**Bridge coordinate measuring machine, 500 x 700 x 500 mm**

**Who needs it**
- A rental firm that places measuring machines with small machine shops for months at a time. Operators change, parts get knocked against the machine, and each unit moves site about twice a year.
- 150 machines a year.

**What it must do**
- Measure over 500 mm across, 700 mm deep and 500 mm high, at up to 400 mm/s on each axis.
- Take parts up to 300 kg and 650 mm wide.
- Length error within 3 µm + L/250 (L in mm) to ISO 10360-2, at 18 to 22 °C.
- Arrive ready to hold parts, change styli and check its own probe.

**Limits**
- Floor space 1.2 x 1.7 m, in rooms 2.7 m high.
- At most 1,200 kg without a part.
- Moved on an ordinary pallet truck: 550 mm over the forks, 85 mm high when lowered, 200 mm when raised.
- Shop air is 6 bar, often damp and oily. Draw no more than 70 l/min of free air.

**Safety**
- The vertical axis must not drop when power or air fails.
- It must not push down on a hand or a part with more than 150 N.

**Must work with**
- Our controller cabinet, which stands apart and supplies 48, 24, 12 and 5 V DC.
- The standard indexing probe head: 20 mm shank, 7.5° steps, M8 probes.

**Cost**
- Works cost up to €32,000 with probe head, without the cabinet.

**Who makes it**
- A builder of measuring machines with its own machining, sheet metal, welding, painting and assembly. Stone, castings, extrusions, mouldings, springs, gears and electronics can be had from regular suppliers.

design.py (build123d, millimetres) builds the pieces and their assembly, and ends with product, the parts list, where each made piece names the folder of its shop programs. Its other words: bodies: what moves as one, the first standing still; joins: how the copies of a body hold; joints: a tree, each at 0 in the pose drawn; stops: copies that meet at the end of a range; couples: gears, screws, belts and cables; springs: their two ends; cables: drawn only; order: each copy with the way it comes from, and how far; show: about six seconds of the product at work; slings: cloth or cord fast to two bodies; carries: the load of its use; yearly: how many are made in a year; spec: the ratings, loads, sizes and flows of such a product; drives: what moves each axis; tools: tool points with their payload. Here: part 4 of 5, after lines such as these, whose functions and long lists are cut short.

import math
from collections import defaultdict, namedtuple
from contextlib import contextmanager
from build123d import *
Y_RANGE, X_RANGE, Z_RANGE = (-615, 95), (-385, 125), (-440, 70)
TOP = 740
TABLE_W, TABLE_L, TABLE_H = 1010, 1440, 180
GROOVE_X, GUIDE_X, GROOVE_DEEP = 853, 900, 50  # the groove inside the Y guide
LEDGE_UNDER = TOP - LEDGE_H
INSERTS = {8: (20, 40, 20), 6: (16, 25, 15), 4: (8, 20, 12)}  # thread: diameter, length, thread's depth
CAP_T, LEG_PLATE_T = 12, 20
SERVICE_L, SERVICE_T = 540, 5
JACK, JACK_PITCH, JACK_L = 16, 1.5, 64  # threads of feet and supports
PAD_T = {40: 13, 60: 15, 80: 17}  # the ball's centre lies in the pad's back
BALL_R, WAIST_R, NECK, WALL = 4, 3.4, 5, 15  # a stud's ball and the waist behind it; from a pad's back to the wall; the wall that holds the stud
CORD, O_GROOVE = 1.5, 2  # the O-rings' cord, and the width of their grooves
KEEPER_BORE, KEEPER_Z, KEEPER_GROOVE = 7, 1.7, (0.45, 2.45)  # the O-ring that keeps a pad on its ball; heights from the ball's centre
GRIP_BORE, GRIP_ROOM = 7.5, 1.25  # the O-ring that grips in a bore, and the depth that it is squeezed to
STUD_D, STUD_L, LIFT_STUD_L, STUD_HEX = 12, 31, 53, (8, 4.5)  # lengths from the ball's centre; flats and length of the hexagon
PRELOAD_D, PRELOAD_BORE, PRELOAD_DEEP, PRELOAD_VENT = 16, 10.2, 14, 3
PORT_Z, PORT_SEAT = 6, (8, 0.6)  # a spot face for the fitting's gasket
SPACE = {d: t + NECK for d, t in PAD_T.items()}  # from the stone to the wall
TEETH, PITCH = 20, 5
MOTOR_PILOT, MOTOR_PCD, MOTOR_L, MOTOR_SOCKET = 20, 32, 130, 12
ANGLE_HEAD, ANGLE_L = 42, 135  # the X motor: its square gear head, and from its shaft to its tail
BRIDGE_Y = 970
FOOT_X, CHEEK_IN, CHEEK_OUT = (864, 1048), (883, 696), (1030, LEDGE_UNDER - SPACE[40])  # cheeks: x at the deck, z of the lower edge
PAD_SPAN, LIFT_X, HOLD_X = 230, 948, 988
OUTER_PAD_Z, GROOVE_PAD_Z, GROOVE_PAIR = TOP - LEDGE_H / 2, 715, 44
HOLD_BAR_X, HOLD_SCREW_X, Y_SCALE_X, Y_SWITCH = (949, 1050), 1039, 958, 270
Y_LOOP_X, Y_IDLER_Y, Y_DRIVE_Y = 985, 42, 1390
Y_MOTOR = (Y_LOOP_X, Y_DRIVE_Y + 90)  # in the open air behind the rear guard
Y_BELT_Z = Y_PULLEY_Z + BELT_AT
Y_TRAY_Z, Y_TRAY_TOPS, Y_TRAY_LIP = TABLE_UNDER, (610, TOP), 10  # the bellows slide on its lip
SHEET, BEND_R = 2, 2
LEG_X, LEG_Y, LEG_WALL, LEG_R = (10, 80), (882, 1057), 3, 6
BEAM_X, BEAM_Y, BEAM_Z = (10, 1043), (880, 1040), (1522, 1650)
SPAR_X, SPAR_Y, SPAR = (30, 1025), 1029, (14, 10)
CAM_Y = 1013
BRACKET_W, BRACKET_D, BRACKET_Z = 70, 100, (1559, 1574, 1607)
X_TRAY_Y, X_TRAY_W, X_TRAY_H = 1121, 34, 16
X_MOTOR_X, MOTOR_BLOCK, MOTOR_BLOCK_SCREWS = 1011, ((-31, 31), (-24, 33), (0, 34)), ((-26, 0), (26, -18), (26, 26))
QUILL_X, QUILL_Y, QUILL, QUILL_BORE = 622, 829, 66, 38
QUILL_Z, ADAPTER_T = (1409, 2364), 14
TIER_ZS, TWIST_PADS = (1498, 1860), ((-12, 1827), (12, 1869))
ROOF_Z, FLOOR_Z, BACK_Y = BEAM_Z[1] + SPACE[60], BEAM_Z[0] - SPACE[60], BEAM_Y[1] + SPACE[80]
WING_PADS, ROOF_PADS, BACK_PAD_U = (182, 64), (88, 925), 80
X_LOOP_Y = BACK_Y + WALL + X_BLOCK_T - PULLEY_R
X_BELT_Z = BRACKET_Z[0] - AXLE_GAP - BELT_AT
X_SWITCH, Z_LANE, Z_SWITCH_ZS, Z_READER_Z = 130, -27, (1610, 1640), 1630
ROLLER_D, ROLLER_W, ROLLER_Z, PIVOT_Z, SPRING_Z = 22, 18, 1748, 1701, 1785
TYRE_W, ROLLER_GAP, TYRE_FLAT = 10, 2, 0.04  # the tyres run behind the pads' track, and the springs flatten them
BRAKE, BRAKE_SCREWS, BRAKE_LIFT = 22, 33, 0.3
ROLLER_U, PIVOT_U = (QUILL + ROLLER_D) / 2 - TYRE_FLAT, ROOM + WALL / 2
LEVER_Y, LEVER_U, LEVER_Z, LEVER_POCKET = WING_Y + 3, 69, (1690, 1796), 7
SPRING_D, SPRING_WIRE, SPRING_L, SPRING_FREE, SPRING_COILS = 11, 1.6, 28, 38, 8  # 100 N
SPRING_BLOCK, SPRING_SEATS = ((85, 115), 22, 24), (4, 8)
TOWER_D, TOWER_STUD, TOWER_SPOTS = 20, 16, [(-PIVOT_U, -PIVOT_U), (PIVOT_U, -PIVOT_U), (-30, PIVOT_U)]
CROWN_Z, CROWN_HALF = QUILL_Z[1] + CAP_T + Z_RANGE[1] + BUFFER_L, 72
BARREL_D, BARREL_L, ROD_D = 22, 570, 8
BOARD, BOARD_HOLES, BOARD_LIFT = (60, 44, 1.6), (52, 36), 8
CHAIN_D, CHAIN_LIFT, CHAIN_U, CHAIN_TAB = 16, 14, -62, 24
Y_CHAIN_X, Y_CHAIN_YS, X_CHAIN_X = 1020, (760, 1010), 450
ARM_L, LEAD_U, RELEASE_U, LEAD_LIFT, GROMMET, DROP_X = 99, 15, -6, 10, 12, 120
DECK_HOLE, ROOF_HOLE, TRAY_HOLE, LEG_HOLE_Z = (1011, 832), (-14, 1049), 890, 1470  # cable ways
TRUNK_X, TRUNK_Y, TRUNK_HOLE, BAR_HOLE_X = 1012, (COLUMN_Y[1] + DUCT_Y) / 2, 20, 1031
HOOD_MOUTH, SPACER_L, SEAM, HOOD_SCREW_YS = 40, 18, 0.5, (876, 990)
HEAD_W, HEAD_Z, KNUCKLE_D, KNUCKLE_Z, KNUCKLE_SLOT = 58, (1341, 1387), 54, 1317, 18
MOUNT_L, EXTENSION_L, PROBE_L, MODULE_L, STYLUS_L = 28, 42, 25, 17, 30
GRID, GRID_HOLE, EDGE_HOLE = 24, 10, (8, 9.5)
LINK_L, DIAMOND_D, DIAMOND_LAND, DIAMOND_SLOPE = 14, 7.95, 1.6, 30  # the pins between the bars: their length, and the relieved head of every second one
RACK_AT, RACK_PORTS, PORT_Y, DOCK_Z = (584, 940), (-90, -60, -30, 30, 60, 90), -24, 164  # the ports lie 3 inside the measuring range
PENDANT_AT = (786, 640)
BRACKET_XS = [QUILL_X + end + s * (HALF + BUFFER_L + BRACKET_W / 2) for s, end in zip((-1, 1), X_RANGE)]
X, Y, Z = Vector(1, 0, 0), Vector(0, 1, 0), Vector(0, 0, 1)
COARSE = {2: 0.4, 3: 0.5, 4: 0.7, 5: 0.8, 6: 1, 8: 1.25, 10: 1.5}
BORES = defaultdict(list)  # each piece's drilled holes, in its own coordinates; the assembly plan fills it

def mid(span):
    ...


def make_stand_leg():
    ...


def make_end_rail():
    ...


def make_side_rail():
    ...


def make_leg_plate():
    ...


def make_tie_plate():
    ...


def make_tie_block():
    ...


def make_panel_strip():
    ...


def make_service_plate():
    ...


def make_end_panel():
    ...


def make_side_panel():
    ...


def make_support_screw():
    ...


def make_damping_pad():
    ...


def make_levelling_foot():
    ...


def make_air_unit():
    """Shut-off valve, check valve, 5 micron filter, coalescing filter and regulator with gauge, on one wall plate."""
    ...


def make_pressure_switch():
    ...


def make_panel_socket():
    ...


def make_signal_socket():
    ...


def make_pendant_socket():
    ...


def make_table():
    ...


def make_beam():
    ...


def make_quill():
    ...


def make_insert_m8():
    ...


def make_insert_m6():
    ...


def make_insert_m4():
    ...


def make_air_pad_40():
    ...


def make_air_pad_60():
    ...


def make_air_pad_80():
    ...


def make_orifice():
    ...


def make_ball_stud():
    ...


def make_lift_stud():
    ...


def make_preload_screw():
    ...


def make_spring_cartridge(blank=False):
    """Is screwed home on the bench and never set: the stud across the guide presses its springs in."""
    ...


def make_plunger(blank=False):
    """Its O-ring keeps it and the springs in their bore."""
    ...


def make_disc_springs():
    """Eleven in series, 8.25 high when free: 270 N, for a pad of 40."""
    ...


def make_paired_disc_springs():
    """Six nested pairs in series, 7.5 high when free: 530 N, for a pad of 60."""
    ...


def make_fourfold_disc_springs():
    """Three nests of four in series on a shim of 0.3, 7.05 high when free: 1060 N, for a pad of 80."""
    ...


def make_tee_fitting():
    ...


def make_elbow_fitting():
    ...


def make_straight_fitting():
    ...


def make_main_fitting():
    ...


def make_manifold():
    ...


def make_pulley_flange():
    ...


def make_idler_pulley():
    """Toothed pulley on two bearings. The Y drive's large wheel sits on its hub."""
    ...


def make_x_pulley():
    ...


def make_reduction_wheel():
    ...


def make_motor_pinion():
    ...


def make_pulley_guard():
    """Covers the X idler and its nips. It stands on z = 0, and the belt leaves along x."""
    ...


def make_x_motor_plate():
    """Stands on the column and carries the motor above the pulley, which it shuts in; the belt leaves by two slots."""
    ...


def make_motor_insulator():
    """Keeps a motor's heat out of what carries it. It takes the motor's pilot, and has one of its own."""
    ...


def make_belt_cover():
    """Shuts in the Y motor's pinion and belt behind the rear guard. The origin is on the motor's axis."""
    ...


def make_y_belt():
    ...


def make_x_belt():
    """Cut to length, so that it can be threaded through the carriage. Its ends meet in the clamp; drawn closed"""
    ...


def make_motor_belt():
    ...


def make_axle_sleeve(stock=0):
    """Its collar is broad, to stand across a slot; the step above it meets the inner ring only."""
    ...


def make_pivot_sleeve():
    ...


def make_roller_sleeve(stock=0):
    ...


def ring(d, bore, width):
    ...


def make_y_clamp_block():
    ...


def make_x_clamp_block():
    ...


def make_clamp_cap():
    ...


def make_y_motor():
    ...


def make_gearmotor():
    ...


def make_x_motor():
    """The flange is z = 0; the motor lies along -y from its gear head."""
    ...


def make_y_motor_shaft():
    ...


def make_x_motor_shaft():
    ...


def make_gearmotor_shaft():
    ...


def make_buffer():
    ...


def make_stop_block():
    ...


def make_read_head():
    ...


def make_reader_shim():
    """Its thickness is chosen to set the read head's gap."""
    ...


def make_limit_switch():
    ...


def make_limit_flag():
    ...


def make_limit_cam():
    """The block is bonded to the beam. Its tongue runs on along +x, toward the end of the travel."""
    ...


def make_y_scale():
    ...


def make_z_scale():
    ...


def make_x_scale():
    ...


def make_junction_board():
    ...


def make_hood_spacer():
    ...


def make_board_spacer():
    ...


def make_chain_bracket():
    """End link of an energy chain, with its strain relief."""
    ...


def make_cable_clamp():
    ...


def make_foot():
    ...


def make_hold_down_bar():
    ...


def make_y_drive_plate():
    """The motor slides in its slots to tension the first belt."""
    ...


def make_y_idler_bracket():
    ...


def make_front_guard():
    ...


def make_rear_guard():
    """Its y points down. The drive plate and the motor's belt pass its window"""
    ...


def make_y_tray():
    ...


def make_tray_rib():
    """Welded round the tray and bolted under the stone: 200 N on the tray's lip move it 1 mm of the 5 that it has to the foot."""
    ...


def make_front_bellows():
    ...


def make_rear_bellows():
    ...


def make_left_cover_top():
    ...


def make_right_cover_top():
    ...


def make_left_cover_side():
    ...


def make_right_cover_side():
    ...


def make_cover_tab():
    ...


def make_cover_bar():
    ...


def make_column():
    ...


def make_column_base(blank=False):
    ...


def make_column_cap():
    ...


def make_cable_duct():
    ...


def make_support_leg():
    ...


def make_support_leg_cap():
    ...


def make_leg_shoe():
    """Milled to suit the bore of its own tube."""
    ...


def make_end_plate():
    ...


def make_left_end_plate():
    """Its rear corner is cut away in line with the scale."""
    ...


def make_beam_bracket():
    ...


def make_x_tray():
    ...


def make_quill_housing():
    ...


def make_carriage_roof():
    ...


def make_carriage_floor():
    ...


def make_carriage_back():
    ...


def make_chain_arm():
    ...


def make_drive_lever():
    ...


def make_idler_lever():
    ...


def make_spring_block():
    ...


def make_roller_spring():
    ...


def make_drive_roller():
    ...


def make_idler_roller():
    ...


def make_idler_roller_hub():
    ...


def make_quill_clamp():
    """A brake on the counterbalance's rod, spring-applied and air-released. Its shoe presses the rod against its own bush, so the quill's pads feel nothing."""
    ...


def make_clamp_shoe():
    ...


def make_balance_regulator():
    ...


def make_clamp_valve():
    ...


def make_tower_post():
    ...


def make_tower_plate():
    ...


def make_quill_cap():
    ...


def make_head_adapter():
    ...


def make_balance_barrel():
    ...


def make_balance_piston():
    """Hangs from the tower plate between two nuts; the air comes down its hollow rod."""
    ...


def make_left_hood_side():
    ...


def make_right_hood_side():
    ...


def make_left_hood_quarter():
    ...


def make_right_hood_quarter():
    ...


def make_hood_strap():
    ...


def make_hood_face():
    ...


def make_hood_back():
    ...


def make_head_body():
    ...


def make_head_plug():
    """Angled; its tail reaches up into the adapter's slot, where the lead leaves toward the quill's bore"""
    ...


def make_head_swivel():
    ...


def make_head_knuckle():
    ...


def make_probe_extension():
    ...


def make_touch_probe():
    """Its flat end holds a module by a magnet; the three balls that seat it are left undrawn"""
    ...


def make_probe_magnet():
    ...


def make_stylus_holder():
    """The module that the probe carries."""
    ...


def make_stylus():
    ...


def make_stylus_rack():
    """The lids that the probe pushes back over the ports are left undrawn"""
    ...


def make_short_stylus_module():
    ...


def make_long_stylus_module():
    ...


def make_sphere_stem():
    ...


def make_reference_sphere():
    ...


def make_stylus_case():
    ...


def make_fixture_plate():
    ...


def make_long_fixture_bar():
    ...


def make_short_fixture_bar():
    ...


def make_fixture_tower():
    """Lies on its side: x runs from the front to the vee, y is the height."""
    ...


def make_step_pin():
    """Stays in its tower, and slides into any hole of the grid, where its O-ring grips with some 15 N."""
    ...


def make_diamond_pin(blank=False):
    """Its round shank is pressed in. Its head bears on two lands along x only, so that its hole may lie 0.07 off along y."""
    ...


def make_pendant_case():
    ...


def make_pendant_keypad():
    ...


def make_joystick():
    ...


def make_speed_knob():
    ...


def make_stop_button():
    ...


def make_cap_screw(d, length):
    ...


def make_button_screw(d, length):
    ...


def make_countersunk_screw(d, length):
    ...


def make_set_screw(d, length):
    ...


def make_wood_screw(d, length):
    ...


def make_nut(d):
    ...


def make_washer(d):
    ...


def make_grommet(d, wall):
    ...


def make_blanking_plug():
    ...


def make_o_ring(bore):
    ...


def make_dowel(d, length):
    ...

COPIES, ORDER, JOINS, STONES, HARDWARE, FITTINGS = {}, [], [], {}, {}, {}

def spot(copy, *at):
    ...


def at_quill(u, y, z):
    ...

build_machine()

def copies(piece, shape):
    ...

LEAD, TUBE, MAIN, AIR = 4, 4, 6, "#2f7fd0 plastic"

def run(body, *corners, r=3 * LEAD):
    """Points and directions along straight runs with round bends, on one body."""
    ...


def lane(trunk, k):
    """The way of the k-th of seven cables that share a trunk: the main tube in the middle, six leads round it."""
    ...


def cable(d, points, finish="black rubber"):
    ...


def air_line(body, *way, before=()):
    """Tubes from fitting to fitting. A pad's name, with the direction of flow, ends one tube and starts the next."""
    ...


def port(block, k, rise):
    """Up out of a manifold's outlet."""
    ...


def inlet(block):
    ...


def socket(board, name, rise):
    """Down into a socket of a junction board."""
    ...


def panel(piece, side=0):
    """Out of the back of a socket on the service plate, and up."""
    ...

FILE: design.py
def lay_cables():
    q, hang, floor = at_quill, LEDGE_UNDER - SPACE[40] - WALL - CHAIN_LIFT, Y_TRAY_Z + SHEET + CHAIN_LIFT
    tray, arm, duct, wide = BRACKET_Z[1] + SHEET + CHAIN_LIFT, ROOF_Z + WALL - CHAIN_LIFT, TRUNK_Y, 3 * MAIN
    tail = MOTOR_L + 5  # from a motor's flange into its socket

    # The energy chains are drawn as smooth sleeves
    y_chain = run("frame", (Y_CHAIN_X, Y_CHAIN_YS[0] - 12, floor), (Y_CHAIN_X, 680, floor)) + run("bridge", (Y_CHAIN_X, 680, hang), (Y_CHAIN_X, Y_CHAIN_YS[1] - 12, hang))
    x_chain = run("bridge", (X_CHAIN_X - 12, X_TRAY_Y, tray), (330, X_TRAY_Y, tray)) + run("carriage", (400, X_TRAY_Y, arm), q(CHAIN_U - 12, X_TRAY_Y, arm))
    for chain in (y_chain, x_chain):
        cable(CHAIN_D, chain, "black plastic")
    y_trunk = (run("frame", (838, TRAY_HOLE, 470), (838, TRAY_HOLE, 503), (Y_CHAIN_X, TRAY_HOLE, 503), (Y_CHAIN_X, TRAY_HOLE, floor), (Y_CHAIN_X, Y_CHAIN_YS[0], floor), r=wide) + y_chain
               + run("bridge", (Y_CHAIN_X, Y_CHAIN_YS[1], hang), (Y_CHAIN_X, 1050, hang), (BAR_HOLE_X, 1090, hang - 5), (BAR_HOLE_X, duct, hang - 5), (BAR_HOLE_X, duct, 712), (TRUNK_X, duct, 770), (TRUNK_X, duct, 808), r=wide))
    x_trunk = (run("bridge", (980, duct, 900), (980, X_TRAY_Y, tray), (X_CHAIN_X, X_TRAY_Y, tray), r=30) + x_chain
               + run("carriage", q(CHAIN_U, X_TRAY_Y, arm), q(2, X_TRAY_Y, arm), q(2, X_TRAY_Y, 1708), q(2, 1085, 1708), r=wide))
    rise = run("bridge", (TRUNK_X, duct, 815), (TRUNK_X, duct, 825), (980, duct, 880), (980, duct, 892), r=20)

    def to_carriage(k, start, *end):
        trunk = lane(y_trunk + rise + x_trunk, k)
        return run("frame", *start) + trunk + run("carriage", trunk[-1][1], trunk[-1][1] - Y * 14, *end)[1:]

    # Motors and head
    crown, cap, lying = CROWN_Z + CAP_T + LEAD_LIFT, QUILL_Z[1] + CAP_T + LEAD_LIFT, spot("X motor-1", 0, -ANGLE_L - 5, -ANGLE_HEAD / 2)
    cable(5, run("frame", *panel("Panel", 6)[:2], (844, 822, 440), (844, 822, 520), (844, Y_MOTOR[1], 520), (*Y_MOTOR, 520), spot("Y motor-1", 0, 0, -tail), r=15))
    cable(LEAD, run("frame", *panel("Panel")) + lane(y_trunk, 6)
          + run("bridge", *[(X_MOTOR_X + 9, duct + 10, z) for z in (840, 1510)], (X_MOTOR_X, duct, 1545), (X_MOTOR_X, lying.Y + 30, 1545), lying + Y * 30, lying))
    cable(LEAD, to_carriage(1, panel("Panel", -6), q(ROLLER_U, 1060, ROLLER_Z), q(ROLLER_U, 1032, ROLLER_Z)) + run("drive lever", *[spot("Gearmotor-1", 0, 0, -tail - s) for s in (14, 0)]))
    plug = spot("Head plug-1", 0, 0, 12)
    cable(LEAD, to_carriage(2, panel("Signal", -6), q(-1, 1058, 1750), q(-30, 1000, 1782), q(-45, 907, 1830), q(-45, 907, crown), q(-45, 862, crown), q(LEAD_U, 862, crown),
                            q(LEAD_U, 950, crown), q(LEAD_U, 950, 2140))
          + run("quill", q(LEAD_U, 905, 2140), q(LEAD_U, 905, cap), q(LEAD_U, QUILL_Y, cap), q(LEAD_U, QUILL_Y, 1670), q(0, QUILL_Y + 15, 1570), q(0, QUILL_Y + 15, plug.Z), plug))

    # Junction boards, one to an axis, with their read heads and limit switches. Their leads are threaded with the contacts crimped on; the housings snap on afterwards
    cable(LEAD, run("frame", *panel("Signal")) + lane(y_trunk, 5) + run("bridge", (TRUNK_X + 3, duct - 5, 812), (TRUNK_X + 3, duct - 12, 827), (885, duct - 14, 827), (885, 880, 845), *socket(1, "controller", 29)))
    cable(LEAD, to_carriage(3, panel("Signal", 6), q(-26, 1056, 1744), q(-30, 975, 1744), *socket(2, "controller", 43)))
    cable(LEAD, to_carriage(4, panel("Signal", 11), q(-44, 1062, 1710), q(-44, 1040, 1725), *socket(3, "controller", 24)))
    low_lane, over_bar = CHEEK_OUT[1] - WALL - 25, CHEEK_OUT[1] + 5
    for k, name in enumerate(("read head", "low limit", "high limit")):
        y, high, end = DECK_HOLE[1] + (0, -3.5, 3.5)[k], 848 + 4 * k, socket(1, name, 0)[1]
        start = [(Y_SCALE_X, BRIDGE_Y - 18, over_bar), (Y_SCALE_X, y + 14, over_bar), (1003, y + 14, over_bar + 5)]
        if k:
            switch = spot(f"Limit switch-{k}", 0, 0, 40)
            start = [switch, (Y_SCALE_X, switch.Y, low_lane), (Y_SCALE_X, y, low_lane), (Y_SCALE_X, y, over_bar)]
        cable(3, run("bridge", *start, (1017, y, over_bar), (1017, y, high), (1017, 765, high), (end.X, 765, high), (end.X, end.Y, high), end, r=9))
    hole_u, hole_y = ROOF_HOLE
    cable(3, run("carriage", q(-18, SPAR_Y, 1665), q(-38, SPAR_Y, 1665), q(-38, hole_y, 1665), q(hole_u - 3, hole_y, 1665), q(hole_u - 3, hole_y, 1715), q(-3, 1000, 1730), q(-3, 945, 1730), q(-25, 930, 1730),
                 *socket(2, "read head", 29), r=9))
    cable(3, run("carriage", q(-44, QUILL_Y + Z_LANE, Z_READER_Z + 18), q(-44, QUILL_Y + Z_LANE, 1677), q(-44, 872, 1677), q(-12, 872, 1677), q(-12, 872, 1736), q(-12, 940, 1736), *socket(3, "read head", 35), r=9))
    cable(3, run("carriage", spot("Limit switch-3", 0, 0, 40), q(-X_SWITCH, CAM_Y, 1740), q(-X_SWITCH, 911, 1740), *socket(2, "low limit", 39), r=9))
    cable(3, run("carriage", spot("Limit switch-4", 0, 0, 40), q(X_SWITCH, CAM_Y, 1715), q(12, CAM_Y, 1715), q(12, 911, 1715), *socket(2, "high limit", 14), r=9))
    for k, name, u, y in ((5, "high limit", 133, 896), (6, "low limit", 128, 892)):
        start = spot(f"Limit switch-{k}", 0, 0, 40)
        cable(3, run("carriage", start, q(u, start.Y, start.Z), q(u, start.Y, 1710), q(u, y, 1710), q(u - 126, y, 1710), q(u - 126, 945, 1722), *socket(3, name, 21), r=9))
    cable(3, run("carriage", spot("Clamp valve-1", 0, 0, 42), spot("Clamp valve-1", 0, 0, 66), *socket(3, "valve", 50), r=9))
    cable(3, run("frame", *[spot("Pressure switch-1", 0, up, out) for up, out in ((15, 18), (45, 18), (45, -50))], *panel("Signal", -11)[1::-1], r=9))

    # Pendant: along the bellows, over the table's edge and across the floor
    cable(6, run("frame", (PENDANT_AT[0], PENDANT_AT[1] + 1, TOP + 38), (788, 570, TOP + 36), (797, 430, TOP + 3.2), (813, 237, TOP + 3.2), (817, 60, TOP + 8), r=400)
          + run("frame", (819, 30, TOP + 9), (822, -24, TOP + 10), (824, -28, 660), r=30)
          + run("frame", (825, -29, 600), (826, -30, 400), (790, 30, 3.2), (990, 170, 3.2), (1000, 940, 3.2), *[spot("Pendant socket-1", 0, 0, z) for z in (130, 8)], r=150))
    cable(LEAD, run("frame", *panel("Pendant")[:2], *panel("Signal", 16)[1::-1]))

    # Air: the main tube, 6 x 4, runs from the service unit by the pressure switch and the foot's manifold to the carriage's
    cable(MAIN, run("frame", spot("Air unit-1", 104, 0, 26), spot("Pressure switch-1", -15, 0, 26)), AIR)
    cable(MAIN, run("frame", *[spot("Pressure switch-1", x, up, out) for x, up, out in ((15, 0, 26), (50, 0, 26), (50, 153.5, 45), (120, 153.5, 45), (120, 153.5, 80))], r=wide)
          + y_trunk[3:] + run("bridge", (TRUNK_X, duct, 811), (TRUNK_X, duct, 831), (1058, duct, 831), (1058, 850, 831), (1058, inlet(1).Y, inlet(1).Z), inlet(1), r=wide), AIR)
    cable(MAIN, run("bridge", *port(1, 0, 24), (892, 830, 862), (892, 1070, 835), (892, duct, 835), (980, duct, 835), (980, duct, 870), r=wide) + x_trunk
          + run("carriage", q(2, 1080, 1708), q(2, 1072, 1708), q(2, inlet(2).Y, inlet(2).Z), inlet(2), r=wide), AIR)
    air_line("bridge", (200, 1133.5, tray - 9), (170, 1133.5, tray - 9), (DROP_X, X_TRAY_Y, tray + 3), (DROP_X, X_TRAY_Y, X_BELT_Z), (mid(LEG_X), X_TRAY_Y, X_BELT_Z),
             (mid(LEG_X), X_TRAY_Y, LEG_HOLE_Z), (mid(LEG_X), 1039.5, LEG_HOLE_Z), (59, 1039.5, 900), (59, 1039.5, TOP + PORT_Z),
             (70, 1025, TOP + PORT_Z), (70, 1007.5, TOP + PORT_Z), ("leg", -X),
             before=run("bridge", *port(1, 1, 38), (899, 840, 869), (899, 1070, 842), (899, duct + 12, 842), (984, duct + 12, 842), (984, 1133.5, tray - 9), (900, 1133.5, tray - 9)))
    tee = {d: d / 2 + 8 - PORT_SEAT[1] for d in PAD_T}  # from the middle of a pad to its tube
    low, (hole_x, hole_y), groove = TOP + PORT_Z, DECK_HOLE, (GUIDE_X - PORT_Z, GROOVE_PAD_Z + tee[40])
    front, rear = [BRIDGE_Y + s * (PAD_SPAN + tee[80]) for s in (-1, 1)]
    air_line("bridge", *port(1, 2, 20), (hole_x, hole_y + 3, 851), (hole_x, hole_y + 3, low + 2), (998, 790, low + 2), (998, front, low), ("front lift", -X), (groove[0], front, groove[1]),
             *[(f"{name} groove {k}", Y) for name in ("front", "rear") for k in (1, 2)], (groove[0], rear, groove[1]), ("rear lift", X))
    side, ledge = TABLE_W + PORT_Z, LEDGE_UNDER - PORT_Z
    (front, rear), (front_low, rear_low) = [[BRIDGE_Y + s * (PAD_SPAN - tee[d]) for s in (-1, 1)] for d in (60, 40)]
    air_line("bridge", *port(1, 3, 14), (hole_x, hole_y - 3, 845), (hole_x, hole_y - 3, 756), (side, 805, 752), (side, front, 752), ("front outer", -Z), (side, front, 693), (side, front_low, ledge), ("front ledge", -X),
             (969, front_low, ledge), (969, rear_low, ledge), ("rear ledge", X), (side, rear_low, ledge), (side, rear, 693), ("rear outer", Z))

    # The tubes behind the beam stay above the belt; the floor's pad is fed from the front
    behind, before, under, over = BEAM_Y[1] + PORT_Z, BEAM_Y[0] - PORT_Z, BEAM_Z[0] - PORT_Z, BEAM_Z[1] + PORT_Z
    back, wing, roof, floor_y = BACK_PAD_U - tee[80], WING_PADS[0] / 2 - tee[60], ROOF_PADS[1] + tee[60], mid(BEAM_Y) - tee[60]
    air_line("carriage", *port(2, 3, 14), q(hole_u + 3, ROOF_HOLE[1], 1730), q(hole_u + 3, ROOF_HOLE[1], 1640), q(-back, behind, 1615), ("left back", -Z), q(-back, behind + 2, 1560),
             q(back, behind + 2, 1560), ("right back", Z), q(back, behind + 4, 1665.5), q(47, 995, 1665.5), q(55, roof, over), ("right roof", X), q(124, roof, over), q(124, before, over),
             q(wing, before, over), ("upper right wing", -Z), ("lower right wing", -Z), q(wing, before, 1536), q(76, before, under - 4), q(76, floor_y, under), ("floor", -X),
             q(-76, floor_y, under), q(-76, before, under - 4), q(-wing, before, 1536), ("lower left wing", Z), ("upper left wing", Z), q(-wing, before, over), q(-wing, roof, over), ("left roof", -X))
    near, far, ring = QUILL_Y - 39.5, QUILL_Y + 39.5, TIER_ZS[0] + tee[40]
    top, upper, twist = TWIST_PADS[1][1] + tee[40], TIER_ZS[1] - tee[40], TWIST_PADS[0][1] - tee[40]
    air_line("carriage", *port(2, 2, 66), q(38, 910, 1830), q(38, 910, top), q(38, far, top), ("top rear quill", -X), q(-40, far, top), q(-40, near, top), ("top front quill", X),
             q(41, near, top), q(41, near, upper), ("upper right quill", Y), q(41, far, upper), q(41, far, twist), ("upper rear quill", -X), q(-41, far, twist), q(-41, far, upper), ("upper left quill", -Y),
             q(-41, near, upper), q(-41, near, twist), ("upper front quill", X), q(42, near, twist), q(42, near, ring), ("lower right quill", Y), q(40, far, ring), ("lower rear quill", -X),
             q(-40, far, ring), ("lower left quill", -Y), q(-40, near, ring), ("lower front quill", X))

    # Counterbalance, and the clamp's release, which hangs in a loop beside the head's lead
    feed, release = spot(FITTINGS["balance"], 0, 0, 8), spot("Quill clamp-1", RELEASE_U, BRAKE / 2, 15)
    cable(MAIN, run("carriage", *port(2, 0, 20), q(106, 1007, 1743), q(102, 1010, 1705), spot("Balance regulator-1", 0, 17, 20), r=wide), AIR)
    cable(TUBE, run("carriage", *[spot("Balance regulator-1", 0, y, 20) for y in (-17, -60)], q(92, 915, 1800), q(48, 914, 1870), q(48, 907, feed.Z), q(48, 853, feed.Z), q(0, 853, feed.Z), feed + Y * 7), AIR)
    cable(TUBE, run("carriage", *port(2, 1, 46), q(60, 1056, 1762), q(-92, 1044, 1762), q(-92, 1038, 1698), spot("Clamp valve-1", 0, 16, 13)), AIR)
    cable(TUBE, run("carriage", *[spot("Clamp valve-1", 0, y, 13) for y in (-16, -32)], q(-92, 935, 1770), q(-60, 925, 1815), q(-38, 914, 1870), q(-38, 907, crown), q(-38, 869, crown), q(RELEASE_U, 869, crown),
                    q(RELEASE_U, 950, crown), q(RELEASE_U, 950, 2140)) + run("quill", q(RELEASE_U, 905, 2140), q(RELEASE_U, 905, release.Z), release), AIR)


lay_cables()


if __name__ == "__main__":
    assembly = Compound(children=[
        *copies("Stand leg", make_stand_leg()),  # Stand leg
        *copies("Side rail", make_side_rail()),  # Side rail
        *copies("Leg plate", make_leg_plate()),  # Leg plate
        *copies("Tie plate", make_tie_plate()),  # Tie plate
        *copies("End rail", make_end_rail()),  # End rail
        *copies("Panel strip", make_panel_strip()),  # Panel strip
        *copies("Service plate", make_service_plate()),  # Service plate
        *copies("Levelling foot", make_levelling_foot()),  # Levelling foot
        *copies("Jack nut", make_nut(JACK)),  # Jack nut
        *copies("End panel", make_end_panel()),  # End panel
        *copies("Wood screw", make_wood_screw(3.5, 16)),  # Wood screw
        *copies("Side panel", make_side_panel()),  # Side panel
        *copies("Air unit", make_air_unit()),  # Air unit
        *copies("Cap screw M5x8", make_cap_screw(5, 8)),  # Cap screw M5x8
        *copies("Pressure switch", make_pressure_switch()),  # Pressure switch
        *copies("Cap screw M4x8", make_cap_screw(4, 8)),  # Cap screw M4x8
        *copies("Grommet 12x5", make_grommet(12, 5)),  # Grommet 12x5
        *copies("Panel socket", make_panel_socket()),  # Panel socket
        *copies("Signal socket", make_signal_socket()),  # Signal socket
        *copies("Pendant socket", make_pendant_socket()),  # Pendant socket
        *copies("Cap screw M3x8", make_cap_screw(3, 8)),  # Cap screw M3x8
        *copies("Support screw", make_support_screw()),  # Support screw
        *copies("Damping pad", make_damping_pad()),  # Damping pad
        *copies("Table", make_table()),  # Table
        *copies("Insert M8", make_insert_m8()),  # Insert M8
        *copies("Y scale", make_y_scale()),  # Y scale
        *copies("Limit flag", make_limit_flag()),  # Limit flag
        *copies("Tie block", make_tie_block()),  # Tie block
        *copies("Y drive plate", make_y_drive_plate()),  # Y drive plate
        *copies("Motor insulator", make_motor_insulator()),  # Motor insulator
        *copies("Y motor", make_y_motor()),  # Y motor
        *copies("Y motor shaft", make_y_motor_shaft()),  # Y motor shaft
        *copies("Button screw M4x20", make_button_screw(4, 20)),  # Button screw M4x20
        *copies("Motor pinion", make_motor_pinion()),  # Motor pinion
        *copies("Set screw M4x6", make_set_screw(4, 6)),  # Set screw M4x6
        *copies("Countersunk screw M6x20", make_countersunk_screw(6, 20)),  # Countersunk screw M6x20
        *copies("Insert M6", make_insert_m6()),  # Insert M6
        *copies("Idler pulley", make_idler_pulley()),  # Idler pulley
        *copies("Pulley flange", make_pulley_flange()),  # Pulley flange
        *copies("Reduction wheel", make_reduction_wheel()),  # Reduction wheel
        *copies("Bearing 688 outer", ring(16, 11, 5)),  # Bearing 688 outer
        *copies("Bearing 688 inner", ring(10.96, 8, 5)),  # Bearing 688 inner
        *copies("Axle sleeve", make_axle_sleeve()),  # Axle sleeve
        *copies("Button screw M5x35", make_button_screw(5, 35)),  # Button screw M5x35
        *copies("Motor belt", make_motor_belt()),  # Motor belt
        *copies("Belt cover", make_belt_cover()),  # Belt cover
        *copies("Front guard", make_front_guard()),  # Front guard
        *copies("Y idler bracket", make_y_idler_bracket()),  # Y idler bracket
        *copies("Washer M5", make_washer(5)),  # Washer M5
        *copies("Button screw M5x45", make_button_screw(5, 45)),  # Button screw M5x45
        *copies("Nut M5", make_nut(5)),  # Nut M5
        *copies("Button screw M5x16", make_button_screw(5, 16)),  # Button screw M5x16
        *copies("Button screw M6x16", make_button_screw(6, 16)),  # Button screw M6x16
        *copies("Rear guard", make_rear_guard()),  # Rear guard
        *copies("Y belt", make_y_belt()),  # Y belt
        *copies("Y clamp block", make_y_clamp_block()),  # Y clamp block
        *copies("Clamp cap", make_clamp_cap()),  # Clamp cap
        *copies("Cap screw M4x12", make_cap_screw(4, 12)),  # Cap screw M4x12
        *copies("Foot", make_foot()),  # Foot
        *copies("Air pad 80", make_air_pad_80()),  # Air pad 80
        *copies("Orifice", make_orifice()),  # Orifice
        *copies("Keeper ring", make_o_ring(KEEPER_BORE)),  # Keeper ring
        *copies("Tee fitting", make_tee_fitting()),  # Tee fitting
        *copies("Lift stud", make_lift_stud()),  # Lift stud
        *copies("Lock nut M12", make_nut(12)),  # Lock nut M12
        *copies("Air pad 40", make_air_pad_40()),  # Air pad 40
        *copies("Plunger", make_plunger()),  # Plunger
        *copies("Grip ring", make_o_ring(GRIP_BORE)),  # Grip ring
        *copies("Spring cartridge", make_spring_cartridge()),  # Spring cartridge
        *copies("Disc springs", make_disc_springs()),  # Disc springs
        *copies("Preload screw", make_preload_screw()),  # Preload screw
        *copies("Lock nut M16", make_nut(16)),  # Lock nut M16
        *copies("Ball stud", make_ball_stud()),  # Ball stud
        *copies("Elbow fitting", make_elbow_fitting()),  # Elbow fitting
        *copies("Cap screw M5x25", make_cap_screw(5, 25)),  # Cap screw M5x25
        *copies("Hold down bar", make_hold_down_bar()),  # Hold down bar
        *copies("Limit switch", make_limit_switch()),  # Limit switch
        *copies("Lock nut M8", make_nut(8)),  # Lock nut M8
        *copies("Reader shim", make_reader_shim()),  # Reader shim
        *copies("Read head", make_read_head()),  # Read head
        *copies("Cap screw M3x20", make_cap_screw(3, 20)),  # Cap screw M3x20
        *copies("Chain bracket", make_chain_bracket()),  # Chain bracket
        *copies("Cap screw M6x30", make_cap_screw(6, 30)),  # Cap screw M6x30
        *copies("Stop block", make_stop_block()),  # Stop block
        *copies("Buffer", make_buffer()),  # Buffer
        *copies("Cap screw M6x50", make_cap_screw(6, 50)),  # Cap screw M6x50
        *copies("Y tray", make_y_tray()),  # Y tray
        *copies("Tray rib", make_tray_rib()),  # Tray rib
        *copies("Blanking plug", make_blanking_plug()),  # Blanking plug
        *copies("Cap screw M6x40", make_cap_screw(6, 40)),  # Cap screw M6x40
        *copies("Button screw M5x12", make_button_screw(5, 12)),  # Button screw M5x12
        *copies("Grommet 40x2", make_grommet(40, 2)),  # Grommet 40x2
        *copies("Board spacer", make_board_spacer()),  # Board spacer
        *copies("Junction board", make_junction_board()),  # Junction board
        *copies("Cap screw M3x6", make_cap_screw(3, 6)),  # Cap screw M3x6
        *copies("Manifold", make_manifold()),  # Manifold
        *copies("Straight fitting", make_straight_fitting()),  # Straight fitting
        *copies("Main fitting", make_main_fitting()),  # Main fitting
        *copies("Dowel 6x20", make_dowel(6, 20)),  # Dowel 6x20
        *copies("Column base", make_column_base()),  # Column base
        *copies("Column", make_column()),  # Column
        *copies("Column cap", make_column_cap()),  # Column cap
        *copies("Cable duct", make_cable_duct()),  # Cable duct
        *copies("Cap screw M8x25", make_cap_screw(8, 25)),  # Cap screw M8x25
        *copies("Support leg", make_support_leg()),  # Support leg
        *copies("Support leg cap", make_support_leg_cap()),  # Support leg cap
        *copies("Leg shoe", make_leg_shoe()),  # Leg shoe
        *copies("Air pad 60", make_air_pad_60()),  # Air pad 60
        *copies("Countersunk screw M4x12", make_countersunk_screw(4, 12)),  # Countersunk screw M4x12
        *copies("Grommet 12x3", make_grommet(12, 3)),  # Grommet 12x3
        *copies("Beam", make_beam()),  # Beam
        *copies("Washer M10", make_washer(10)),  # Washer M10
        *copies("Cap screw M10x130", make_cap_screw(10, 130)),  # Cap screw M10x130
        *copies("X scale", make_x_scale()),  # X scale
        *copies("Limit cam", make_limit_cam()),  # Limit cam
        *copies("End plate", make_end_plate()),  # End plate
        *copies("Left end plate", make_left_end_plate()),  # Left end plate
        *copies("Cap screw M6x20", make_cap_screw(6, 20)),  # Cap screw M6x20
        *copies("X motor plate", make_x_motor_plate()),  # X motor plate
        *copies("X motor", make_x_motor()),  # X motor
        *copies("X motor shaft", make_x_motor_shaft()),  # X motor shaft
        *copies("Countersunk screw M4x20", make_countersunk_screw(4, 20)),  # Countersunk screw M4x20
        *copies("Cap screw M5x45", make_cap_screw(5, 45)),  # Cap screw M5x45
        *copies("Gearmotor", make_gearmotor()),  # Gearmotor
        *copies("Gearmotor shaft", make_gearmotor_shaft()),  # Gearmotor shaft
        *copies("X pulley", make_x_pulley()),  # X pulley
        *copies("Set screw M4x8", make_set_screw(4, 8)),  # Set screw M4x8
        *copies("Pulley guard", make_pulley_guard()),  # Pulley guard
        *copies("Cap screw M4x40", make_cap_screw(4, 40)),  # Cap screw M4x40
        *copies("Beam bracket", make_beam_bracket()),  # Beam bracket
        *copies("Button screw M5x50", make_button_screw(5, 50)),  # Button screw M5x50
        *copies("Cap screw M6x25", make_cap_screw(6, 25)),  # Cap screw M6x25
        *copies("Quill housing", make_quill_housing()),  # Quill housing
        *copies("Carriage roof", make_carriage_roof()),  # Carriage roof
        *copies("Cap screw M3x12", make_cap_screw(3, 12)),  # Cap screw M3x12
        *copies("Carriage floor", make_carriage_floor()),  # Carriage floor
        *copies("Paired disc springs", make_paired_disc_springs()),  # Paired disc springs
        *copies("Fourfold disc springs", make_fourfold_disc_springs()),  # Fourfold disc springs
        *copies("Carriage back", make_carriage_back()),  # Carriage back
        *copies("X clamp block", make_x_clamp_block()),  # X clamp block
        *copies("X belt", make_x_belt()),  # X belt
        *copies("Cap screw M4x20", make_cap_screw(4, 20)),  # Cap screw M4x20
        *copies("Quill", make_quill()),  # Quill
        *copies("Z scale", make_z_scale()),  # Z scale
        *copies("Head adapter", make_head_adapter()),  # Head adapter
        *copies("Insert M4", make_insert_m4()),  # Insert M4
        *copies("Balance barrel", make_balance_barrel()),  # Balance barrel
        *copies("Balance piston", make_balance_piston()),  # Balance piston
        *copies("Quill cap", make_quill_cap()),  # Quill cap
        *copies("Cable clamp", make_cable_clamp()),  # Cable clamp
        *copies("Cap screw M4x10", make_cap_screw(4, 10)),  # Cap screw M4x10
        *copies("Tower post", make_tower_post()),  # Tower post
        *copies("Tower plate", make_tower_plate()),  # Tower plate
        *copies("Drive lever", make_drive_lever()),  # Drive lever
        *copies("Countersunk screw M4x14", make_countersunk_screw(4, 14)),  # Countersunk screw M4x14
        *copies("Drive roller", make_drive_roller()),  # Drive roller
        *copies("Pivot sleeve", make_pivot_sleeve()),  # Pivot sleeve
        *copies("Button screw M5x30", make_button_screw(5, 30)),  # Button screw M5x30
        *copies("Roller spring", make_roller_spring()),  # Roller spring
        *copies("Spring block", make_spring_block()),  # Spring block
        *copies("Cap screw M4x30", make_cap_screw(4, 30)),  # Cap screw M4x30
        *copies("Idler lever", make_idler_lever()),  # Idler lever
        *copies("Roller sleeve", make_roller_sleeve()),  # Roller sleeve
        *copies("Idler roller", make_idler_roller()),  # Idler roller
        *copies("Idler roller hub", make_idler_roller_hub()),  # Idler roller hub
        *copies("Button screw M5x25", make_button_screw(5, 25)),  # Button screw M5x25
        *copies("Quill clamp", make_quill_clamp()),  # Quill clamp
        *copies("Clamp shoe", make_clamp_shoe()),  # Clamp shoe
        *copies("Balance regulator", make_balance_regulator()),  # Balance regulator
        *copies("Clamp valve", make_clamp_valve()),  # Clamp valve
        *copies("Chain arm", make_chain_arm()),  # Chain arm
        *copies("Cap screw M5x12", make_cap_screw(5, 12)),  # Cap screw M5x12
        *copies("Hood spacer", make_hood_spacer()),  # Hood spacer
        *copies("Hood back", make_hood_back()),  # Hood back
        *copies("Left hood quarter", make_left_hood_quarter()),  # Left hood quarter
        *copies("Right hood quarter", make_right_hood_quarter()),  # Right hood quarter
        *copies("Hood strap", make_hood_strap()),  # Hood strap
        *copies("Button screw M4x8", make_button_screw(4, 8)),  # Button screw M4x8
        *copies("Hood face", make_hood_face()),  # Hood face
        *copies("Left hood side", make_left_hood_side()),  # Left hood side
        *copies("Right hood side", make_right_hood_side()),  # Right hood side
        *copies("X tray", make_x_tray()),  # X tray
        *copies("Grommet 12x2", make_grommet(12, 2)),  # Grommet 12x2
        *copies("Cover bar", make_cover_bar()),  # Cover bar
        *copies("Cap screw M5x50", make_cap_screw(5, 50)),  # Cap screw M5x50
        *copies("Left cover top", make_left_cover_top()),  # Left cover top
        *copies("Left cover side", make_left_cover_side()),  # Left cover side
        *copies("Right cover top", make_right_cover_top()),  # Right cover top
        *copies("Right cover side", make_right_cover_side()),  # Right cover side
        *copies("Cover tab", make_cover_tab()),  # Cover tab
        *copies("Front bellows", make_front_bellows()),  # Front bellows
        *copies("Rear bellows", make_rear_bellows()),  # Rear bellows
        *copies("Button screw M5x10", make_button_screw(5, 10)),  # Button screw M5x10
        *copies("Head body", make_head_body()),  # Head body
        *copies("Head swivel", make_head_swivel()),  # Head swivel
        *copies("Head knuckle", make_head_knuckle()),  # Head knuckle
        *copies("Head plug", make_head_plug()),  # Head plug
        *copies("Set screw M6x20", make_set_screw(6, 20)),  # Set screw M6x20
        *copies("Probe extension", make_probe_extension()),  # Probe extension
        *copies("Touch probe", make_touch_probe()),  # Touch probe
        *copies("Probe magnet", make_probe_magnet()),  # Probe magnet
        *copies("Stylus holder", make_stylus_holder()),  # Stylus holder
        *copies("Stylus", make_stylus()),  # Stylus
        *copies("Sphere stem", make_sphere_stem()),  # Sphere stem
        *copies("Reference sphere", make_reference_sphere()),  # Reference sphere
        *copies("Stylus rack", make_stylus_rack()),  # Stylus rack
        *copies("Short stylus module", make_short_stylus_module()),  # Short stylus module
        *copies("Long stylus module", make_long_stylus_module()),  # Long stylus module
        *copies("Stylus case", make_stylus_case()),  # Stylus case
        *copies("Long fixture bar", make_long_fixture_bar()),  # Long fixture bar
        *copies("Dowel 8x14", make_dowel(EDGE_HOLE[0], LINK_L)),  # Dowel 8x14
        *copies("Diamond pin", make_diamond_pin()),  # Diamond pin
        *copies("Fixture plate", make_fixture_plate()),  # Fixture plate
        *copies("Short fixture bar", make_short_fixture_bar()),  # Short fixture bar
        *copies("Cap screw M8x30", make_cap_screw(8, 30)),  # Cap screw M8x30
        *copies("Step pin", make_step_pin()),  # Step pin
        *copies("Fixture tower", make_fixture_tower()),  # Fixture tower
        *copies("Pendant case", make_pendant_case()),  # Pendant case
        *copies("Pendant keypad", make_pendant_keypad()),  # Pendant keypad
        *copies("Joystick", make_joystick()),  # Joystick
        *copies("Speed knob", make_speed_knob()),  # Speed knob
        *copies("Stop button", make_stop_button()),  # Stop button
    ])

IVORY, TEAL, BLACK = "#dddbcb paint", "#2a9ca6 paint", "#232323 paint"
ALU, ALU_SHEET, STEEL, TURNING_STEEL, STAINLESS = "aluminium 6061-T6", "aluminium 5052-H32", "mild steel S235", "free-cutting steel 11SMnPb30", "stainless steel 303"
MADE = [
    (STEEL, BLACK, ["Stand leg", "End rail", "Side rail", "Leg plate", "Tie plate", "Panel strip", "Service plate", "Y tray", "Tray rib"]),
    ("plywood", "#d9953f pine", ["End panel", "Side panel"]),
    (TURNING_STEEL, "zinc steel", ["Support screw"]),
    ("rubber NR", "black rubber", ["Damping pad"]),
    (STAINLESS, "stainless steel", ["Insert M8", "Insert M6", "Insert M4", "Sphere stem", "Preload screw", "Spring cartridge", "Step pin", "Diamond pin"]),
    ("stainless steel 304", "stainless steel", ["Reader shim"]),
    ("alloy steel 42CrMo4", "blackened steel", ["Ball stud", "Lift stud", "Plunger", "Axle sleeve", "Pivot sleeve", "Roller sleeve"]),
    ("aluminium 7075-T6", "#3a3a3c anodised aluminium", ["Air pad 40", "Air pad 60", "Air pad 80"]),
    (ALU, "#1e1e1e anodised aluminium", ["Head adapter"]),
    ("aluminium A356", "aluminium", ["Foot"]),
    (ALU, "aluminium", ["Hold down bar", "Y drive plate", "Y idler bracket", "Idler pulley", "X pulley", "Y clamp block", "X clamp block", "Clamp cap", "Stop block", "Cover bar", "Manifold",
                        "Leg shoe", "Beam bracket", "Quill housing", "Carriage roof", "Carriage floor", "Carriage back", "Drive lever", "Idler lever", "Spring block", "Tower post", "Tower plate",
                        "Quill cap", "X motor plate", "Pulley flange", "Hood strap", "Fixture plate", "Long fixture bar", "Short fixture bar", "Fixture tower"]),
    (STEEL, "blackened steel", ["Limit flag", "Limit cam", "Chain arm", "Tie block"]),
    (STEEL, IVORY, ["Column", "Column base", "Column cap", "Cable duct", "Support leg", "Support leg cap"]),
    (ALU_SHEET, TEAL, ["Front guard", "Rear guard"]),
    (ALU, TEAL, ["End plate", "Left end plate"]),
    (ALU_SHEET, BLACK, ["X tray"]),
    (ALU_SHEET, IVORY, ["Left cover top", "Right cover top", "Left cover side", "Right cover side", "Cover tab", "Hood face", "Hood back", "Left hood side", "Right hood side", "Left hood quarter", "Right hood quarter"]),
    ("spring steel", "steel", ["Roller spring"]),
    ("PA12", "black plastic", ["Pulley guard", "Belt cover"]),
    ("phenolic laminate", "#6b4423 plastic", ["Motor insulator"]),
    ("FR4", "green plastic", ["Junction board"]),
]
GEARMOTOR = "DC servo gearmotor 48 V 60 W, planetary 10:1, shaft 8 k6, with encoder and M12 hybrid socket"
X_SERVO = "DC servo gearmotor 48 V 60 W, right-angle 10:1, 600 N radial load, with encoder and M12 hybrid socket"
Y_SERVO = "DC servo motor 48 V 100 W 0.4 N m, with encoder and M12 hybrid socket"
CYLINDER = "low-friction air cylinder, 20 bore, 535 stroke, hard-chromed hollow rod 8, 7 bar"
ROD_BRAKE = "rod brake for an 8 mm rod, spring-applied, holds 350 N, released by air at 3 bar, push-in port"
IDLER = "ball bearing roller 8 x 22 x 10 with a polyurethane tyre"
HEAD = "indexing probe head with a geared motor to each of its two axes, 7.5 degree steps, 12 V, M8 probe mount"
PROBE = "touch-trigger probe body 13.2, M8, with a magnet for changeable styli"
PENDANT = "joystick pendant 24 V with emergency stop"
BOUGHT = {  # name: what is ordered, material, finish, grams
    "Table": ("granite base plate, lapped, grade 00", "granite", "#6c6b5b plastic", 721000),
    "Beam": ("granite guide beam, lapped, grade 00", "granite", "#35332e plastic", 60200),
    "Quill": ("granite quill, bored and lapped, grade 00", "granite", "#2e2d2a plastic", 8890),
    "Levelling foot": ("levelling foot 80, M16x1.5, 15 kN, rubber sole", "steel", "black plastic", 520),
    "Air unit": ("air service unit G1/4: shut-off valve, check valve, 5 micron and coalescing filters, regulator 6 bar, push-in ports 6", "aluminium", "grey plastic", 950),
    "Pressure switch": ("pressure switch 24 V, in line, opens under 5.5 bar, push-in ports 6", "plastic", "black plastic", 60),
    "Panel socket": ("keyed circular panel socket MIL-DTL-26482 18-32, 32 contacts of 7.5 A", "aluminium", "nickel", 35),
    "Signal socket": ("keyed circular panel socket MIL-DTL-26482 24-61, 61 contacts", "aluminium", "nickel", 60),
    "Pendant socket": ("keyed circular panel socket MIL-DTL-26482 12-10, 10 contacts", "aluminium", "nickel", 18),
    "Orifice": ("sapphire orifice 0.15 in a brass cup 2 x 3", "brass", "brass", 0.06),
    "Disc springs": ("stack of 11 disc springs DIN 2093 10 x 5.2 x 0.5", "spring steel", "blackened steel", 2.4),
    "Paired disc springs": ("stack of 12 disc springs DIN 2093 10 x 5.2 x 0.5, nested in pairs", "spring steel", "blackened steel", 2.6),
    "Fourfold disc springs": ("stack of 12 disc springs DIN 2093 10 x 5.2 x 0.5, nested in fours, with a shim 0.3", "spring steel", "blackened steel", 2.7),
    "Main fitting": ("push-in fitting M10x1 for 6 mm tube", "brass", "nickel", 14),
    "Washer M5": ("large washer ISO 7093, 5.3 x 15 x 1.2", "steel", "zinc steel", 1.5),
    "Tee fitting": ("push-in tee M5 for 4 mm tube", "brass", "nickel", 5),
    "Elbow fitting": ("push-in elbow M5 for 4 mm tube", "brass", "nickel", 4),
    "Straight fitting": ("push-in fitting M5 for 4 mm tube", "brass", "nickel", 4),
    "Y motor": (Y_SERVO, "steel", "black paint", 900), "Y motor shaft": (Y_SERVO, "steel", "steel", 14),
    "X motor": (X_SERVO, "steel", "black paint", 950), "X motor shaft": (X_SERVO, "steel", "steel", 19),
    "Gearmotor": (GEARMOTOR, "steel", "black paint", 760), "Gearmotor shaft": (GEARMOTOR, "steel", "steel", 18),
    "Motor pinion": ("timing pulley HTD 3M, 14 teeth, bore 6", "aluminium", "aluminium", 6),
    "Reduction wheel": ("timing pulley HTD 3M, 96 teeth, bore 24", "aluminium", "aluminium", 100),
    "Motor belt": ("toothed belt HTD 3M, 9 wide, 363 long", "rubber", "black rubber", 5),
    "Y belt": ("toothed belt HTD 5M, 9 wide, polyurethane with steel cords, endless, 2795 long", "rubber", "grey rubber", 90),
    "X belt": ("toothed belt HTD 5M, 9 wide, polyurethane with steel cords, cut to 2020 long", "rubber", "grey rubber", 65),
    "Drive roller": ("steel drive roller 22 with a thin polyurethane tyre, bore 8", "steel", "steel", 38),
    "Idler roller": (IDLER, "steel", "steel", 12), "Idler roller hub": (IDLER, "steel", "steel", 5),
    "Buffer": ("rubber buffer 20 x 30, M5", "rubber", "black rubber", 14),
    "Read head": ("optical read head 5 V, 0.1 micron, with reference mark", "aluminium", "black plastic", 20),
    "Limit switch": ("inductive limit switch M8x1, 24 V, range 2 mm, normally closed", "steel", "nickel", 10),
    "X scale": ("optical scale, 20 micron pitch, on a self-adhesive spar", "aluminium", "#e6e2cf paint", 385),
    "Y scale": ("optical tape scale, 20 micron pitch, self-adhesive, 760 long", "steel", "gold", 7),

    "Z scale": ("optical tape scale, 20 micron pitch, self-adhesive, 560 long", "steel", "gold", 5),
    "Chain bracket": ("end bracket of a 16 mm energy chain", "plastic", "black plastic", 10),
    "Cable clamp": ("stand-off clamp for a 4 mm lead", "plastic", "black plastic", 1.5),
    "Front bellows": ("pleated way cover, coated fabric on stiffeners, front", "fabric", "#262420 fabric", 400),
    "Rear bellows": ("pleated way cover, coated fabric on stiffeners, rear", "fabric", "#262420 fabric", 120),
    "Hood spacer": ("hexagon spacer M4 x 18, male and female", "brass", "nickel", 6),
    "Board spacer": ("hexagon spacer M3 x 8, male and female", "brass", "nickel", 1.7),
    "Balance barrel": (CYLINDER, "aluminium", "aluminium", 140), "Balance piston": (CYLINDER, "steel", "steel", 220),
    "Balance regulator": ("relieving precision air regulator, 0.5 to 6 bar, with a check valve in its inlet, push-in ports", "aluminium", "grey plastic", 150),
    "Clamp valve": ("3/2 solenoid valve 24 V 2 W, normally vented, push-in ports", "plastic", "black plastic", 35),
    "Quill clamp": (ROD_BRAKE, "aluminium", "aluminium", 70), "Clamp shoe": (ROD_BRAKE, "brass", "brass", 6),
    "Head body": (HEAD, "aluminium", "black paint", 450), "Head swivel": (HEAD, "aluminium", "black paint", 130), "Head knuckle": (HEAD, "aluminium", "black paint", 65),
    "Head plug": ("keyed right-angle push-in plug of the probe head, 14 contacts", "plastic", "black plastic", 3),
    "Probe extension": ("probe extension bar M8", "aluminium", "black paint", 15),
    "Touch probe": (PROBE, "stainless steel", "stainless steel", 13), "Probe magnet": (PROBE, "neodymium magnet", "nickel", 0.6),
    "Stylus holder": ("changeable holder for M2 styli, 13 across, with a steel keeper", "steel", "stainless steel", 9),
    "Stylus": ("stylus M2 x 30 with 3 mm ruby", "stainless steel", "stainless steel", 0.8),
    "Short stylus module": ("stylus module with a five-way star stylus", "stainless steel", "blackened steel", 9),
    "Long stylus module": ("stylus module with 60 mm stylus", "stainless steel", "blackened steel", 10),
    "Stylus rack": ("stylus change rack, six ports, M8 foot", "aluminium", "black paint", 560),
    **{f"Grommet {d}x{wall}": (f"rubber grommet for a {d} mm hole in {wall} mm sheet", "rubber", "black rubber", d // 10)
       for d, wall in [(40, SHEET), *[(GROMMET, wall) for wall in (SHEET, LEG_WALL, SERVICE_T)]]},
    "Blanking plug": ("rubber blanking plug for a 36 mm hole in 2 mm sheet", "rubber", "black rubber", 4),
    "Stylus case": ("stylus storage case", "plastic", "white plastic", 2),
    "Reference sphere": ("ceramic reference sphere 25", "ceramic", "white plastic", 32),
    "Pendant case": (PENDANT, "plastic", "#33332f plastic", 700), "Pendant keypad": (PENDANT, "plastic", "#e2e0d0 plastic", 25), "Joystick": (PENDANT, "plastic", "black rubber", 35),
    "Speed knob": (PENDANT, "plastic", "black plastic", 1.5), "Stop button": (PENDANT, "plastic", "red plastic", 2.5),
}
HARDWARE.update({"Nut M5": "ISO4032 M5", "Lock nut M8": "ISO4035 M8x1", "Lock nut M12": "ISO4035 M12x1", "Lock nut M16": "ISO4035 M16x1", "Jack nut": "ISO4035 M16x1.5",
                 "Wood screw": "WOOD 3.5x16", "Dowel 6x20": "ISO2338 6x20", "Dowel 8x14": "ISO2338 8x14", "Keeper ring": f"ORING {KEEPER_BORE}x{CORD}", "Grip ring": f"ORING {GRIP_BORE}x{CORD}",
                 "Washer M10": "ISO7089 M10", "Bearing 688 inner": "BEARING 688", "Bearing 688 outer": "BEARING 688"})
AXIAL_THREADS = {  # along z: male, diameter, pitch, from, to
    "Support screw": [(True, JACK, JACK_PITCH, -JACK_L, -8)], "Levelling foot": [(True, JACK, JACK_PITCH, 32, 100)],
    "Ball stud": [(True, STUD_D, 1, NECK, STUD_L - STUD_HEX[1])], "Lift stud": [(True, STUD_D, 1, NECK, LIFT_STUD_L - STUD_HEX[1])],
    "Preload screw": [(True, PRELOAD_D, 1, NECK, STUD_L)], "Spring cartridge": [(True, PRELOAD_D, 1, NECK, NECK + WALL - 2)], "Main fitting": [(True, 10, 1, 0, -6)],
    **{f"Insert M{d}": [(False, d, COARSE[d], 0, -deep)] for d, (_, _, deep) in INSERTS.items()},
    **{f"{kind} fitting": [(True, 5, 0.8, 0, -4)] for kind in ("Tee", "Elbow", "Straight")}, "Buffer": [(True, 5, 0.8, 0, -8)], "Limit switch": [(True, 8, 1, 1, 36)],
    "Hood spacer": [(True, 4, 0.7, 0, -8), (False, 4, 0.7, SPACER_L, SPACER_L - 10)], "Board spacer": [(True, 3, 0.5, 0, -6), (False, 3, 0.5, BOARD_LIFT, 1.5)],
    "Balance barrel": [(True, 16, 1.5, 0, CAP_T)], "Balance piston": [(True, ROD_D, 1, -6, CAP_T + 5)],
    "Head knuckle": [(False, 8, 1.25, -MOUNT_L, 7 - MOUNT_L)], "Probe extension": [(True, 8, 1.25, 0, 5), (False, 8, 1.25, -EXTENSION_L, 7 - EXTENSION_L)],
    "Touch probe": [(True, 8, 1.25, 0, 5)], "Stylus holder": [(False, 2, 0.4, -MODULE_L, 5 - MODULE_L)], "Stylus": [(True, 2, 0.4, 0, 3)],
    "Stylus rack": [(True, 8, 1.25, 0, -14)], "Sphere stem": [(True, 8, 1.25, -3, -14)], "Tower post": [(True, 8, 1.25, -3, -TOWER_STUD)],
}

pieces = {name: {"folder": name.lower().replace(" ", "_"), "material": material, "finish": finish} for material, finish, names in MADE for name in names}
pieces.update({name: dict(zip(("bought", "material", "finish", "grams"), row)) for name, row in BOUGHT.items()})
pieces.update({name: {"bought": standard, **({"finish": "zinc steel"} if name.startswith("Button") else {})} for name, standard in HARDWARE.items()})
for name, entry in pieces.items():
    threads = [{"male": male, "d": d, "pitch": pitch, "from": [0, 0, a], "to": [0, 0, b]} for male, d, pitch, a, b in AXIAL_THREADS.get(name, [])]
    threads += [{"male": False, "d": b.d, "pitch": b.pitch, "from": list(b.at), "to": list(Vector(b.at) + Vector(b.way) * b.thread)} for b in BORES[name] if b.pitch]
    if threads:
        entry["threads"] = threads

bodies = defaultdict(list)
for name, copy in COPIES.items():
    bodies[copy.body].append(name)


def joint(name, kind, base, moves, at, axis, span=None, **more):
    return {"name": name, "type": kind, "on": base, "moves": moves, "at": list(at), "axis": list(axis), **({"range": list(span)} if span else {}), **more}


BELT_TURN = 360 / (TEETH * PITCH)  # degrees of a pulley for a millimetre of belt
ROLLER_TURN = 360 / (math.pi * ROLLER_D)
KNUCKLE = at_quill(0, QUILL_Y, KNUCKLE_Z)
TIP = KNUCKLE - Z * (MOUNT_L + EXTENSION_L + PROBE_L + MODULE_L + STYLUS_L)
DOCK = Vector(RACK_AT[0] + RACK_PORTS[3], RACK_AT[1] + PORT_Y, TOP + DOCK_Z + 0.1 - MODULE_L - STYLUS_L)  # the ruby, with its holder in a free port
SPRING_LINE = at_quill(0, LEVER_Y + WALL / 2, SPRING_Z)
LEVER_LIFT = 2.4  # degrees, until a roller meets its pocket


def probe_at(x, y, z, seconds, tilt=0, swivel=0):
    reach, a, b = KNUCKLE.Z - TIP.Z, math.radians(tilt), math.radians(swivel)
    out = reach * math.sin(a)
    return {"move": {"X": round(x + out * math.sin(b) - QUILL_X, 1), "Y": round(y - out * math.cos(b) - QUILL_Y, 1), "Z": round(z + reach * math.cos(a) - KNUCKLE_Z, 1), "A": tilt, "B": swivel}, "seconds": seconds}


product = {
    "name": "Moving-bridge coordinate measuring machine 500 x 700 x 500",
    "yearly": 150,
    "pieces": pieces,
    "bodies": dict(bodies),
    "joins": JOINS,
    "joints": [
        joint("Y", "slide", "frame", "bridge", (LIFT_X, BRIDGE_Y, TOP), Y, Y_RANGE),
        joint("X", "slide", "bridge", "carriage", (QUILL_X, mid(BEAM_Y), mid(BEAM_Z)), X, X_RANGE),
        joint("Z", "slide", "carriage", "quill", at_quill(0, QUILL_Y, mid(TIER_ZS)), Z, Z_RANGE, after={"A": 90, "B": 180}),
        joint("B", "hinge", "quill", "swivel", at_quill(0, QUILL_Y, HEAD_Z[0]), Z, (-180, 180)),
        joint("A", "hinge", "swivel", "probe", KNUCKLE, X, (0, 105)),
        joint("Y pulley", "hinge", "frame", "Y pulley", (Y_LOOP_X, Y_DRIVE_Y, Y_BELT_Z), Z),
        joint("Y rotor", "hinge", "frame", "Y rotor", (*Y_MOTOR, TOP), Z),
        joint("Y idler", "hinge", "frame", "Y idler", (Y_LOOP_X, Y_IDLER_Y, Y_BELT_Z), Z),
        joint("X pulley", "hinge", "bridge", "X pulley", (X_MOTOR_X, X_LOOP_Y, X_BELT_Z), Z),
        joint("X idler", "hinge", "bridge", "X idler", (BRACKET_XS[0], X_LOOP_Y, X_BELT_Z), Z),
        joint("drive lever", "hinge", "carriage", "drive lever", at_quill(PIVOT_U, LEVER_Y + WALL / 2, PIVOT_Z), Y, (0, LEVER_LIFT)),
        joint("idler lever", "hinge", "carriage", "idler lever", at_quill(-PIVOT_U, LEVER_Y + WALL / 2, PIVOT_Z), -Y, (0, LEVER_LIFT)),
        joint("Z roller", "hinge", "drive lever", "Z roller", at_quill(ROLLER_U, LEVER_Y - ROLLER_GAP - TYRE_W / 2, ROLLER_Z), Y),
        joint("Z idler", "hinge", "idler lever", "Z idler", at_quill(-ROLLER_U, LEVER_Y - ROLLER_GAP - TYRE_W / 2, ROLLER_Z), Y),
        # Air holds the shoe back, and the clamp's own spring drives it onto the rod
        joint("clamp", "slide", "quill", "clamp shoe", spot("Quill clamp-1", -14, 0, BRAKE / 2 + 1), X, (0, BRAKE_LIFT), holds_by="load"),
    ],
    "couples": [
        {"follows": "Y pulley", "drive": "Y", "ratio": BELT_TURN, "between": ["Idler pulley-1", "Y clamp block-1"], "belt": "Y belt-1"},
        {"follows": "Y rotor", "drive": "Y pulley", "between": ["Motor pinion-1", "Reduction wheel-1"], "belt": "Motor belt-1"},
        {"follows": "Y idler", "drive": "Y pulley", "between": ["Idler pulley-2", "Idler pulley-1"], "belt": "Y belt-1"},
        {"follows": "X pulley", "drive": "X", "ratio": -BELT_TURN, "between": ["X pulley-1", "X clamp block-1"], "belt": "X belt-1"},
        {"follows": "X idler", "drive": "X pulley", "between": ["Idler pulley-3", "X pulley-1"], "belt": "X belt-1"},
        {"follows": "Z roller", "drive": "Z", "ratio": ROLLER_TURN, "between": ["Drive roller-1", "Quill-1"], "friction": True},
        {"follows": "Z idler", "drive": "Z", "ratio": -ROLLER_TURN, "between": ["Idler roller-1", "Quill-1"], "friction": True},
    ],
    "stops": [{"joint": name, "at": end, "between": [moving, stop]}
              for name, span, moving, stops in (("Y", Y_RANGE, "Hold down bar-1", ("Buffer-1", "Buffer-3")), ("X", X_RANGE, "Carriage back-1", ("Buffer-5", "Buffer-6")),
                                                ("Z", Z_RANGE, "Quill cap-1", ("Buffer-7", "Buffer-9")), ("clamp", (0, BRAKE_LIFT), "Clamp shoe-1", ("Quill clamp-1", "Balance piston-1")))
              for end, stop in zip(span, stops)],
    "springs": [{"copy": f"Roller spring-{k}", "from": [body, list(SPRING_LINE + X * s * (LEVER_U - SPRING_SEATS[0]))], "to": ["carriage", list(SPRING_LINE + X * s * (LEVER_U - SPRING_SEATS[0] + SPRING_L))]}
                for k, s, body in ((1, 1, "drive lever"), (2, -1, "idler lever"))],
    "slings": [["Front bellows-1", "frame", "bridge"], ["Rear bellows-1", "frame", "bridge"]],
    # Y: 0.4 N m x 96/14 on a radius of 15.9. X: 0.16 N m x 10 x 0.8 on 15.9. Z: the same on 11; its peak is the amplifier's current limit.
    # The springs press the roller on with 179 N. Driving down eases that, so that it slips at 81 N (friction 0.6) to 117 N (friction 1); lifting tightens it.
    # The air cylinder carries the quill's weight at 3.9 bar, and the clamp holds three times that weight.
    "drives": [
        {"joint": "Y", "by": ["Y motor-1", "Y motor shaft-1"], "rated": 160, "peak": 320, "speed": 400},
        {"joint": "X", "by": ["X motor-1", "X motor shaft-1"], "rated": 80, "peak": 160, "speed": 400},
        {"joint": "Z", "by": ["Gearmotor-1", "Gearmotor shaft-1"], "rated": 115, "peak": 130, "speed": 400, "brake": True},
        {"joint": "B", "by": ["Head body-1", "Head swivel-1"], "rated": 0.45, "peak": 0.45, "speed": 26, "brake": True},
        {"joint": "A", "by": ["Head swivel-1", "Head knuckle-1"], "rated": 0.45, "peak": 0.45, "speed": 26, "brake": True},
    ],
    "tools": [{"on": "Stylus-1", "at": list(TIP), "payload_kg": 0.1}],
